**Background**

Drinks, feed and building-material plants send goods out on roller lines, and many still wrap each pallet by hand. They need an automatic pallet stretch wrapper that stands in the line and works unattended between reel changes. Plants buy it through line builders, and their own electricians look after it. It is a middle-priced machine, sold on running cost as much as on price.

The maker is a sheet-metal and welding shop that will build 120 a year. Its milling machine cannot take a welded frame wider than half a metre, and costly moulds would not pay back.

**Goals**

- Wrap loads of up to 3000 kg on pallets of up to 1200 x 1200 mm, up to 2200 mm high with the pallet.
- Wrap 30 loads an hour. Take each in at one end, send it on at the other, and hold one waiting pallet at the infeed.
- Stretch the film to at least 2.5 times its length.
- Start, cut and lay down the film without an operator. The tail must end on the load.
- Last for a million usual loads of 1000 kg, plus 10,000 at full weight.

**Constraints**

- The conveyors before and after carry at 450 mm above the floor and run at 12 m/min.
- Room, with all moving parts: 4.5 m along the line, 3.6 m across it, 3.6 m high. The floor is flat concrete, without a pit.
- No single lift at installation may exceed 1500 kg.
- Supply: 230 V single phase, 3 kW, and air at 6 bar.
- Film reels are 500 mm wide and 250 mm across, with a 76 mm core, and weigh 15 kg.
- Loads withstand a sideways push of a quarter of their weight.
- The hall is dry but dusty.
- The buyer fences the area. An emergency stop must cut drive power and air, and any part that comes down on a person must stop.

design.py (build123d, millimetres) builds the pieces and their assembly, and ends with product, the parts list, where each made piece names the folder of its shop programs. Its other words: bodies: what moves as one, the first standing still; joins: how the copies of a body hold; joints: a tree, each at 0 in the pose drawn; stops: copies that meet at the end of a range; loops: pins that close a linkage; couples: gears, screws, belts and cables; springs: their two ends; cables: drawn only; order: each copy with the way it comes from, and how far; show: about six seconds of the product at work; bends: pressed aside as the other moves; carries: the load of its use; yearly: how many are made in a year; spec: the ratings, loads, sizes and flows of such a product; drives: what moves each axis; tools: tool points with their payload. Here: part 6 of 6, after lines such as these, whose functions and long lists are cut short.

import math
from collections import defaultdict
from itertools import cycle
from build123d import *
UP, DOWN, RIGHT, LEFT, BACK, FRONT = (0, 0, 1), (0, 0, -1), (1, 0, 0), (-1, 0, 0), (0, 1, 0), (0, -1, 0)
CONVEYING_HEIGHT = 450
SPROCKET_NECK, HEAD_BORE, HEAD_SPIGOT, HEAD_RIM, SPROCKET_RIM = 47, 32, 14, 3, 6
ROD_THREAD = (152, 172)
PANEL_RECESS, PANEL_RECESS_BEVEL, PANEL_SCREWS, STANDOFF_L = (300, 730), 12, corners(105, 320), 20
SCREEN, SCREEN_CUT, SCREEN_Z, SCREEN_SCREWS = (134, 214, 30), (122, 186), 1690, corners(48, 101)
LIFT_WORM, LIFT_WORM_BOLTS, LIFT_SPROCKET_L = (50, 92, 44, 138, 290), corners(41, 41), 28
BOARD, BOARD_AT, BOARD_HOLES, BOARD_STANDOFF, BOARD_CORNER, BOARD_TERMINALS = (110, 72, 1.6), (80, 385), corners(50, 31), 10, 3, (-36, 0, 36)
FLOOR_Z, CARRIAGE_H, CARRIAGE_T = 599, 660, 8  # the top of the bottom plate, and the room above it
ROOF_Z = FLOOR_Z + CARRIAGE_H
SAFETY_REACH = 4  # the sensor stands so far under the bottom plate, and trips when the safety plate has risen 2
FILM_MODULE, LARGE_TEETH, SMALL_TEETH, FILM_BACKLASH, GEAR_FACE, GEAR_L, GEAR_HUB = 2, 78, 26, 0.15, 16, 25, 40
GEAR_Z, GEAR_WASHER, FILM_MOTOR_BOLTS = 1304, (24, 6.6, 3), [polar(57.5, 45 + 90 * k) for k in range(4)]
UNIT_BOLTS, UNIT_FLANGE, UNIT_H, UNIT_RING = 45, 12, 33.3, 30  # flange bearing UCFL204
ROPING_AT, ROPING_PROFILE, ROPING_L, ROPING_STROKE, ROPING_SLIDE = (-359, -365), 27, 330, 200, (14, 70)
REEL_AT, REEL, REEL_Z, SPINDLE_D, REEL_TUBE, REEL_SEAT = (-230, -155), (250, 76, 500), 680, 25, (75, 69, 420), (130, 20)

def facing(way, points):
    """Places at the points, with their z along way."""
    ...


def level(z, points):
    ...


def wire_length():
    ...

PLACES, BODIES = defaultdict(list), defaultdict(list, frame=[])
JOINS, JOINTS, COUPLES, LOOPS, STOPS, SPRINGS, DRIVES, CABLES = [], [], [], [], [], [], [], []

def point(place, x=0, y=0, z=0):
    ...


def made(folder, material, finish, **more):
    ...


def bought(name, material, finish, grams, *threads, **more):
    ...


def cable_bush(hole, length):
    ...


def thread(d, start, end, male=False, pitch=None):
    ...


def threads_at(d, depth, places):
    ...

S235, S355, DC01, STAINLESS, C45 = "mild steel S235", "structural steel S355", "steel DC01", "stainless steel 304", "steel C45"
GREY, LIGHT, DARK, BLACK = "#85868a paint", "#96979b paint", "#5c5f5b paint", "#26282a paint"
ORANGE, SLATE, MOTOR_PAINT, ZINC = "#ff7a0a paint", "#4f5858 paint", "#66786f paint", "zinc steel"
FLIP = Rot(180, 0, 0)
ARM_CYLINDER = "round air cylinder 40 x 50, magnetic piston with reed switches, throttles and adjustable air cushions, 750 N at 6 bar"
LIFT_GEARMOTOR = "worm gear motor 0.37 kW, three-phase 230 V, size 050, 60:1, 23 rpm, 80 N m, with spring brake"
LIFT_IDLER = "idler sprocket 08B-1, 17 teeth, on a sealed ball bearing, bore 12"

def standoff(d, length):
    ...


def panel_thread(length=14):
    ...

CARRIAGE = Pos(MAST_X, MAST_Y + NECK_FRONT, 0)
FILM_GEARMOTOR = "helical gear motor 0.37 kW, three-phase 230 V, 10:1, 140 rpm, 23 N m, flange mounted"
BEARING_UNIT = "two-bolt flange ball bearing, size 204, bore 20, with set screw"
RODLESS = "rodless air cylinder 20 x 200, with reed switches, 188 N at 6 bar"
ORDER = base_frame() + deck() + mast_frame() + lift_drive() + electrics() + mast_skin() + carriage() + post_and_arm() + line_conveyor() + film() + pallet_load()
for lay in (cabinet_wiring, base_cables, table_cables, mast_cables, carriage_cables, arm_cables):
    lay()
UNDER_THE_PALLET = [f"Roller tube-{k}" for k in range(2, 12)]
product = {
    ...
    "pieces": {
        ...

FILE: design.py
        "Limit flag": made("limit_flag", S235, BLACK),
        "Slider shim": made("slider_shim", STAINLESS, "stainless steel"),
        "Slider": made("slider", "acetal (POM)", "white plastic"),
        "Washer M6": {"bought": "ISO7089 M6"},
        "Cap screw M6x40": {"bought": "ISO4762 M6x40"},
        "Buffer seat": made("buffer_seat", S235, BLACK),
        "Hex bolt M8x20": {"bought": "ISO4017 M8x20"},
        "Buffer": bought("rubber buffer 40 x 40, stud M8", "rubber NR", "black rubber", 90, thread(8, (0, 0, 0), (0, 0, -20), True)),
        "Lift gearmotor": bought(LIFT_GEARMOTOR, "aluminium", MOTOR_PAINT, 12000, *threads_at(8, 12, facing(DOWN, level(0, LIFT_WORM_BOLTS)))),
        "Lift gearmotor shaft": bought(LIFT_GEARMOTOR, C45, "steel", 500),
        "Lift sprocket": bought("sprocket 08B-1, 17 teeth, bore 25, keyway 8", C45, "blackened steel", 370, *threads_at(6, 8, facing(RIGHT, [(SPROCKET_NECK / 2, 0, LIFT_SPROCKET_L / 2)]))),
        "Idler sprocket": bought(LIFT_IDLER, C45, "blackened steel", 210),
        "Idler block": made("idler_block", S235, "blackened steel"),
        "Cap screw M8x80": {"bought": "ISO4762 M8x80"},
        "Idler hub": bought(LIFT_IDLER, "steel", "steel", 35),
        "Cap screw M12x40": {"bought": "ISO4762 M12x40"},
        "Chain anchor": made("chain_anchor", "aluminium 6061-T6", "aluminium"),
        "Chain keeper": made("chain_keeper", S235, ZINC),
        "Lift chain": bought("roller chain 08B-1, simplex, 454 pitches, two pins extended on both sides", "steel", "blackened steel", 4000),
        "Cap screw M6x60": {"bought": "ISO4762 M6x60"},
        "Mounting plate": made("mounting_plate", "galvanised steel DX51D", ZINC),
        "Inverter": bought("frequency inverter 230 V, to 1.1 kW, 6 A, with brake output, heat sink and fan", "PC-ABS V0", "#3c4046 plastic", 750),
        "Button screw M4x8": {"bought": "ISO7380 M4x8"},
        "Heater transformer": bought("safety transformer 230 / 12 V, 100 VA, with primary fuse T 0.8 A and thermal cut-out", "steel", "black paint", 1900),
        "Cable duct": bought("slotted cable duct 40 x 60, 400 long", "PVC", "grey plastic", 140),
        "DIN rail": bought("top hat rail 35 x 7.5, EN 60715, 400 long", "steel", ZINC, 130),
        "Main breaker": bought("circuit breaker, 2 poles, C16, 230 V", "PA6-GF30 V0", "white plastic", 240),
        "Contactor": bought("contactor 18 A, coil 24 V", "PA6-GF30 V0", "#3c4046 plastic", 370),
        "Safety relay": bought("safety relay, 2 channels, 24 V", "PA6-GF30 V0", "yellow plastic", 190),
        "Terminal row": bought("row of 24 terminal blocks 2.5 mm2, with earth terminals", "PA6 V0", "grey plastic", 260),
        "Power supply": bought("rail power supply 230 V / 24 V, 5 A", "aluminium", "aluminium", 600),
        "PLC": bought("PLC 24 V, 24 inputs, 16 outputs, 2 analogue inputs, RS-485", "PC-ABS V0", "#3c4046 plastic", 480),
        "Board standoff": standoff(3, BOARD_STANDOFF),
        "Relay board": made("relay_board", "FR4", "green plastic"),
        "Button screw M3x6": {"bought": "ISO7380 M3x6"},
        "Short standoff": standoff(5, STANDOFF_L),
        "Button screw M5x8": {"bought": "ISO7380 M5x8"},
        "Valve island": bought("valve island: two 5/2 solenoid valves and a dump valve, 24 V", "aluminium", "aluminium", 900),
        "Filter regulator": bought("air filter regulator G1/4 with gauge and pressure switch, 6 bar", "aluminium", "aluminium", 520),
        "Middle right skin": made("middle_right_skin", DC01, LIGHT),
        "Touch screen": bought("touch screen 7 inch, 24 V 7 W", "ABS", "white plastic", 560, *threads_at(3, 5, facing(DOWN, level(0, SCREEN_SCREWS)))),
        "Stop button": bought("latching stop button 22 mm, mushroom head 44, two break contacts", "PA6", "white plastic", 60, panel_thread()),
        "Panel nut": bought("panel nut M22 x 1", "PA6", "black plastic", 3, thread(22, (0, 0, 0), (0, 0, 5), pitch=1)),
        "Lower right skin": made("lower_right_skin", DC01, LIGHT),
        "Start button": bought("lit push button 22 mm, 24 V", "PA6", "#8fe0c0 plastic", 35, panel_thread()),
        "Rear plinth cover": made("rear_plinth_cover", DC01, "#70736f paint"),
        "Cable gland": bought("cable gland for cables of 8 to 13 mm", "PA6", "black plastic", 14, panel_thread(12)),
        "Air inlet": bought("bulkhead air coupling for 8 mm tube", "brass", "nickel", 70, panel_thread()),
        "Front plinth cover": made("front_plinth_cover", DC01, "#70736f paint"),
        "Left skin": made("left_skin", DC01, LIGHT),
        "Upper left skin": made("upper_left_skin", DC01, LIGHT),
        "Upper right skin": made("upper_right_skin", DC01, LIGHT),
        "Cabinet cover": made("cabinet_cover", DC01, LIGHT),
        "Filter mat": bought("coarse dust filter mat 220 x 120 x 5, with self-adhesive edge", "polyester (PET)", "white plastic", 6),
        "Emergency stop": bought("emergency stop 22 mm, mushroom head 40, two break contacts", "PA6", "red plastic", 60, panel_thread()),
        "Main switch": bought("main switch 22 mm, 2 poles, 25 A, 230 V", "PA6", "black plastic", 120, panel_thread()),
        "Upper rear cover": made("upper_rear_cover", DC01, LIGHT),
        "Side panel": made("side_panel", "ABS", "#9a9b9f plastic"),
        "Button screw M5x10": {"bought": "ISO7380 M5x10"},
        "LED strip": bought("side-bend RGB LED strip 24 V 20 W, 1.7 m, self-adhesive", "silicone", "#3a6bff plastic", 190),
        "Long standoff": standoff(5, 2 * STANDOFF_L),
        "Light band": made("light_band", "acrylic", "#c9ecff plastic"),
        "Mast cap": made("mast_cap", DC01, LIGHT),
        "Bottom plate": made("bottom_plate", S235, GREY),
        "Back plate": made("back_plate", S235, GREY),
        "Side guard": made("side_guard", DC01, GREY),
        "Cap screw M10x30": {"bought": "ISO4762 M10x30"},
        "Pivot bush": bought("oil-filled bronze collar bush, bore 16, seat 22, 12 long", "sintered bronze", "bronze", 20),
        "Pillar": made("pillar", S235, ZINC),
        "Door catch": bought("door safety switch with holding magnet 30 N, 24 V", "PBT-GF30", "black plastic", 45),
        "Barrel sensor": bought("inductive proximity sensor M12, range 8 mm on all metals, 24 V 10 mA", "brass", "nickel", 30, thread(12, (0, 0, 0), (0, 0, -CARRIAGE_T - SAFETY_REACH), True, 1)),
        "Sensor hub": bought("sensor distribution box, 6 M8 sockets, 24 V", "PBT-GF30", "black plastic", 150),
        "Stretch core": made("stretch_core", S235, "steel"),
        "Stretch sleeve": made("stretch_sleeve", "rubber NBR", "black rubber"),
        "Lower journal": made("lower_journal", S235, "steel"),
        "Stretch disc": made("stretch_disc", S235, "steel"),
        "Upper journal": made("upper_journal", S235, "steel"),
        "Bearing unit housing": bought(BEARING_UNIT, "cast iron", "#3b4a44 paint", 360),
        "Bearing unit ring": bought(BEARING_UNIT, "steel", "steel", 90, thread(5, (UNIT_RING / 2, 0, UNIT_H - 4), (10, 0, UNIT_H - 4))),
        "Hex bolt M10x20": {"bought": "ISO4017 M10x20"},
        "Set screw M5x5": {"bought": "ISO4026 M5x5"},
        "Idler tube": made("idler_tube", "aluminium 6061-T6", "aluminium"),
        "Bearing 6001 inner ring": {"bought": "BEARING 6001"},
        "Bearing 6001 outer ring": {"bought": "BEARING 6001"},
        "Idler axle": made("idler_axle", C45, "steel"),
        "Idler sleeve": made("idler_sleeve", "aluminium 6061-T6", "aluminium"),
        "Dancer axle": made("dancer_axle", C45, "steel"),
        "Dancer sleeve": made("dancer_sleeve", "aluminium 6061-T6", "aluminium"),
        "Dancer arm": made("dancer_arm", "aluminium 6061-T6", "aluminium"),
        "Dancer shaft": made("dancer_shaft", C45, "steel"),
        "Spring pin": bought("slotted spring pin ISO 8752, 3 x 30", "spring steel", "blackened steel", 1),
        "Set screw M4x8": {"bought": "ISO4026 M4x8"},
        "Roping cylinder": bought(RODLESS, "aluminium", "aluminium", 480, *threads_at(5, 10, facing(DOWN, [(0, -8, 0), (0, 8, 0)]))),
        "Roping slide": bought(RODLESS, "aluminium", "black plastic", 90, thread(8, (0, 0, 0), (0, 0, 0.5 - ROPING_SLIDE[0]))),
        "Roping wheel": made("roping_wheel", "acetal (POM)", "white plastic"),
        "Reel spindle": made("reel_spindle", S235, ZINC),
        "Reel collar": made("reel_collar", S235, ZINC),
        "Reel tube": made("reel_tube", "aluminium 6061-T6", "aluminium"),
        "Reel seat": made("reel_seat", "acetal (POM)", "white plastic"),
        "Reel cone": made("reel_cone", "acetal (POM)", "white plastic"),
        "Door": made("door", DC01, "#9d9da2 paint"),
        "Knuckle": made("knuckle", S235, "#9d9da2 paint"),
        "Window pane": made("window_pane", "acrylic", "clear"),
        "Button screw M4x10": {"bought": "ISO7380 M4x10"},
        "Nut M4": {"bought": "ISO4032 M4"},
        "Door handle": made("door_handle", STAINLESS, "stainless steel"),
        "Handle clip": bought("nylon saddle clip for 6 mm rod", "PA6", "black plastic", 2),
        "Door knob": bought("knob 20 mm with stud M5 x 10", "PA6", "black plastic", 9, thread(5, (0, 0, 0), (0, 0, -10), True)),
        "Top plate": made("top_plate", S235, DARK),

        "Film gearmotor": bought(FILM_GEARMOTOR, "aluminium", MOTOR_PAINT, 9000, *threads_at(8, 14, facing(DOWN, level(0, FILM_MOTOR_BOLTS)))),
        "Film gearmotor shaft": bought(FILM_GEARMOTOR, C45, "steel", 250, *threads_at(6, 12, facing(DOWN, [(0, 0, ROOF_Z - GEAR_Z - GEAR_L + 0.5)]))),
        "Cable bush 16x8": cable_bush(16, 8),
        "Hood post": made("hood_post", "aluminium 6061-T6", "aluminium"),
        "Key 5x20": bought("parallel key DIN6885 A 5 x 5 x 20", C45, "steel", 4),
        "Small gear": made("small_gear", C45, "blackened steel"),
        "Gear washer": made("gear_washer", S235, ZINC),
        "Hex bolt M6x12": {"bought": "ISO4017 M6x12"},
        "Large gear": made("large_gear", C45, "blackened steel"),
        "Cap screw M6x8": {"bought": "ISO4762 M6x8"},
        "Dancer cam": made("dancer_cam", S235, ZINC),
        "Cap screw M5x30": {"bought": "ISO4762 M5x30"},
        "Cap screw M5x40": {"bought": "ISO4762 M5x40"},
        "Dancer spring": made("dancer_spring", "spring steel", "steel"),
        "Dancer sensor": bought("inductive sensor with analogue output 0 to 10 V over 1 to 8 mm, flat 40 x 26 x 12, 24 V", "PBT-GF30", "yellow plastic", 30),
        "Hood": made("hood", DC01, "#c3c5ba paint"),
        "Hood wall": made("hood_wall", DC01, "#c3c5ba paint"),
        "Orange cover": made("orange_cover", DC01, ORANGE),
        "Cover tab": made("cover_tab", S235, ORANGE),
        "Safety plate": made("safety_plate", "aluminium 5052-H32", DARK),
        "Post foot": made("post_foot", S235, ORANGE),
        "Post tube": made("post_tube", S235, ORANGE),
        "Post sleeve": made("post_sleeve", S235, ORANGE),
        "Gusset": made("gusset", S235, ORANGE),
        "Platform": made("platform", S235, ORANGE),
        "Upright": made("upright", S235, ORANGE),
        "Pivot plate": made("pivot_plate", S235, ORANGE),
        "Arm hub": made("arm_hub", S235, ORANGE),
        "Arm crank": made("arm_crank", S235, ORANGE),
        "Arm tube": made("arm_tube", S235, ORANGE),
        "Head plate": made("head_plate", S235, ORANGE),
        "Arm pin": made("arm_pin", C45, "steel"),
        "Pin keeper": made("pin_keeper", S235, ORANGE),
        "Button screw M6x12": {"bought": "ISO7380 M6x12"},
        "Arm air cylinder": bought(ARM_CYLINDER, "stainless steel 304 and aluminium", "aluminium", 520),
        "Arm piston rod": bought(ARM_CYLINDER, "stainless steel", "chrome", 200, thread(10, (ROD_THREAD[0], 0, 0), (ROD_THREAD[1], 0, 0), True, 1.25)),
        "Cap screw M8x20": {"bought": "ISO4762 M8x20"},
        "Head profile": made("head_profile", "aluminium 6063-T6", "aluminium"),
        "Wiping pad": made("wiping_pad", "rubber EPDM", "black rubber"),
        "Nut bar": made("nut_bar", S235, ZINC),
        "Upper wire bracket": made("upper_wire_bracket", S235, ORANGE),
        "Lower wire bracket": made("lower_wire_bracket", S235, ORANGE),
        "Cap screw M6x16": {"bought": "ISO4762 M6x16"},
        "Hot wire": bought("hot cutting wire 12 V 50 W, nichrome 0.56 mm, sprung between two ceramic insulators", "stainless steel", "steel", 60, *threads_at(5, 10, [FLIP, Pos(0, 0, wire_length())])),
        "Leg": made("leg", S235, GREY),
        "Low tie": made("low_tie", S235, GREY),
        "Front side tie": made("front_side_tie", S235, GREY),
        "Rear side tie": made("rear_side_tie", S235, GREY),
        "Top tie": made("top_tie", S235, GREY),
        "Line chain rail": made("line_chain_rail", S235, GREY),
        "Line plain rail": made("line_plain_rail", S235, GREY),
        "Line guide": made("line_guide", S235, GREY),
        "Line cover": made("line_cover", DC01, LIGHT),
        "Anchor boss": made("anchor_boss", S235, ORANGE),
        "Film reel": bought("reel of LLDPE stretch film, 500 wide, 250 across, core 76", "LDPE", "white plastic", 15000, prop=True),
        "Film web": bought("LLDPE stretch film, as threaded", "LDPE", "clear", 20, prop=True, flexible=True),
        "Pallet": bought("wooden pallet 1140 x 1200", "pine", "#7a4a1e paint", 22000, prop=True),
        "Grey carton": bought("filled carton 228 x 600 x 556", "card", "#bcbfb4 paint", 6000, prop=True),
        "Orange carton": bought("filled carton 228 x 600 x 556", "card", "#f4702c paint", 6000, prop=True),
    },
    "bodies": BODIES, "joins": JOINS, "joints": JOINTS, "couples": COUPLES, "loops": LOOPS, "stops": STOPS, "springs": SPRINGS, "drives": DRIVES,
    "bends": [["Film web-1", "Roping wheel-1"], ["Film web-1", "Shoulder screw 10x20-3"]],
    "tools": [{"on": "Deck flange-1", "at": [0, 0, CONVEYING_HEIGHT], "payload_kg": 3000}, {"on": "Reel spindle-1", "at": point(CARRIAGE, *REEL_AT, REEL_Z), "payload_kg": 15}],
    "carries": [{"on": UNDER_THE_PALLET, "newtons": 29400}, {"on": ["Reel seat-1"], "newtons": 150}],
    # Rails
    #   230 V, 16 A, 3 kW: mains cord, gland, main switch, breaker; then the 24 V supply, and two contactors in series for the inverters and the heater's transformer
    #   24 V, 5 A: rail power supply, for PLC, safety relay, contactor coils, touch screen, sensors, relay board, valves and LED strip
    #   12 V, 8 A: transformer, for the hot wire
    #   earth: mains cord, terminal row, the studs on partition and cabinet cover; to deck, carriage and line conveyor by the motors' cables
    #   air, 6 bar: inlet, filter regulator, valve island with dump valve
    # Loads, their drivers and cables
    #   film motor 0.37 kW: inverter 1, 10 mm cable through the mast's loop
    #   lift motor 0.37 kW and its brake: inverter 2 and its brake output, 10 mm cable in the cabinet
    #   deck motor 0.55 kW: inverter 3, 10 mm cable through the beam and the slip ring
    #   table motor 1.1 kW and its brake: inverter 4 and its brake output, 10 mm cable through the beam
    #   line motor 0.55 kW: inverter 5, 10 mm cable through the beam and under the line conveyor
    #   hot wire 50 W: relay K4 of the board, 6 mm cable up the post and along the arm
    #   arm and roping valves: relays K1 and K2, 6 mm cable to the valve island; clamp valve: relay K3, through the slip ring
    #   home sensor, two lift limits, pressure switch, arm reed switches, start button, LED strip: PLC, a 4 mm cable each
    #   dancer sensor, roping reed switches, door switch, safety plate sensor: the carriage's hub, 6 mm cable through the loop
    #   stop button, emergency stop, door switch and safety plate: safety relay, which drops both contactors and the dump valve
    #   touch screen and inverters: the PLC's RS-485
    # The hanging loop to the carriage is tied at both ends and drawn as a free span; plugs and cable ties are not drawn
    "cables": CABLES,
    "order": ORDER,
    "show": [
        {"move": {"line drive": 360, "deck drive": 360, "arm": -10}, "seconds": 0.7},
        {"move": {"lift": 150}, "seconds": 0.3},
        {"move": {"turntable": 360, "lift": 1050, "film drive": 720, "reel": 360, "dancer": 15}, "seconds": 1.8, "steady": True},
        {"move": {"turntable": 720, "lift": 150, "film drive": 1440, "reel": 720, "dancer": 0, "front jaw": 90, "rear jaw": 90}, "seconds": 1.8, "steady": True},
        {"move": {"front jaw": 0, "rear jaw": 0}, "seconds": 0.4},
        {"move": {"lift": 0}, "seconds": 0.3},
        {"move": {"arm": 22}, "seconds": 0.6},
        {"move": {"arm": 0}, "seconds": 0.4},
    ],
    # The mass is an estimate: wrapper with its deck 1100 kg, line conveyor 300 kg.
    "spec": {"grams": 1400000, "volts": 230, "watts": 3000, "hot": {"Hot wire-1": 300}},
}
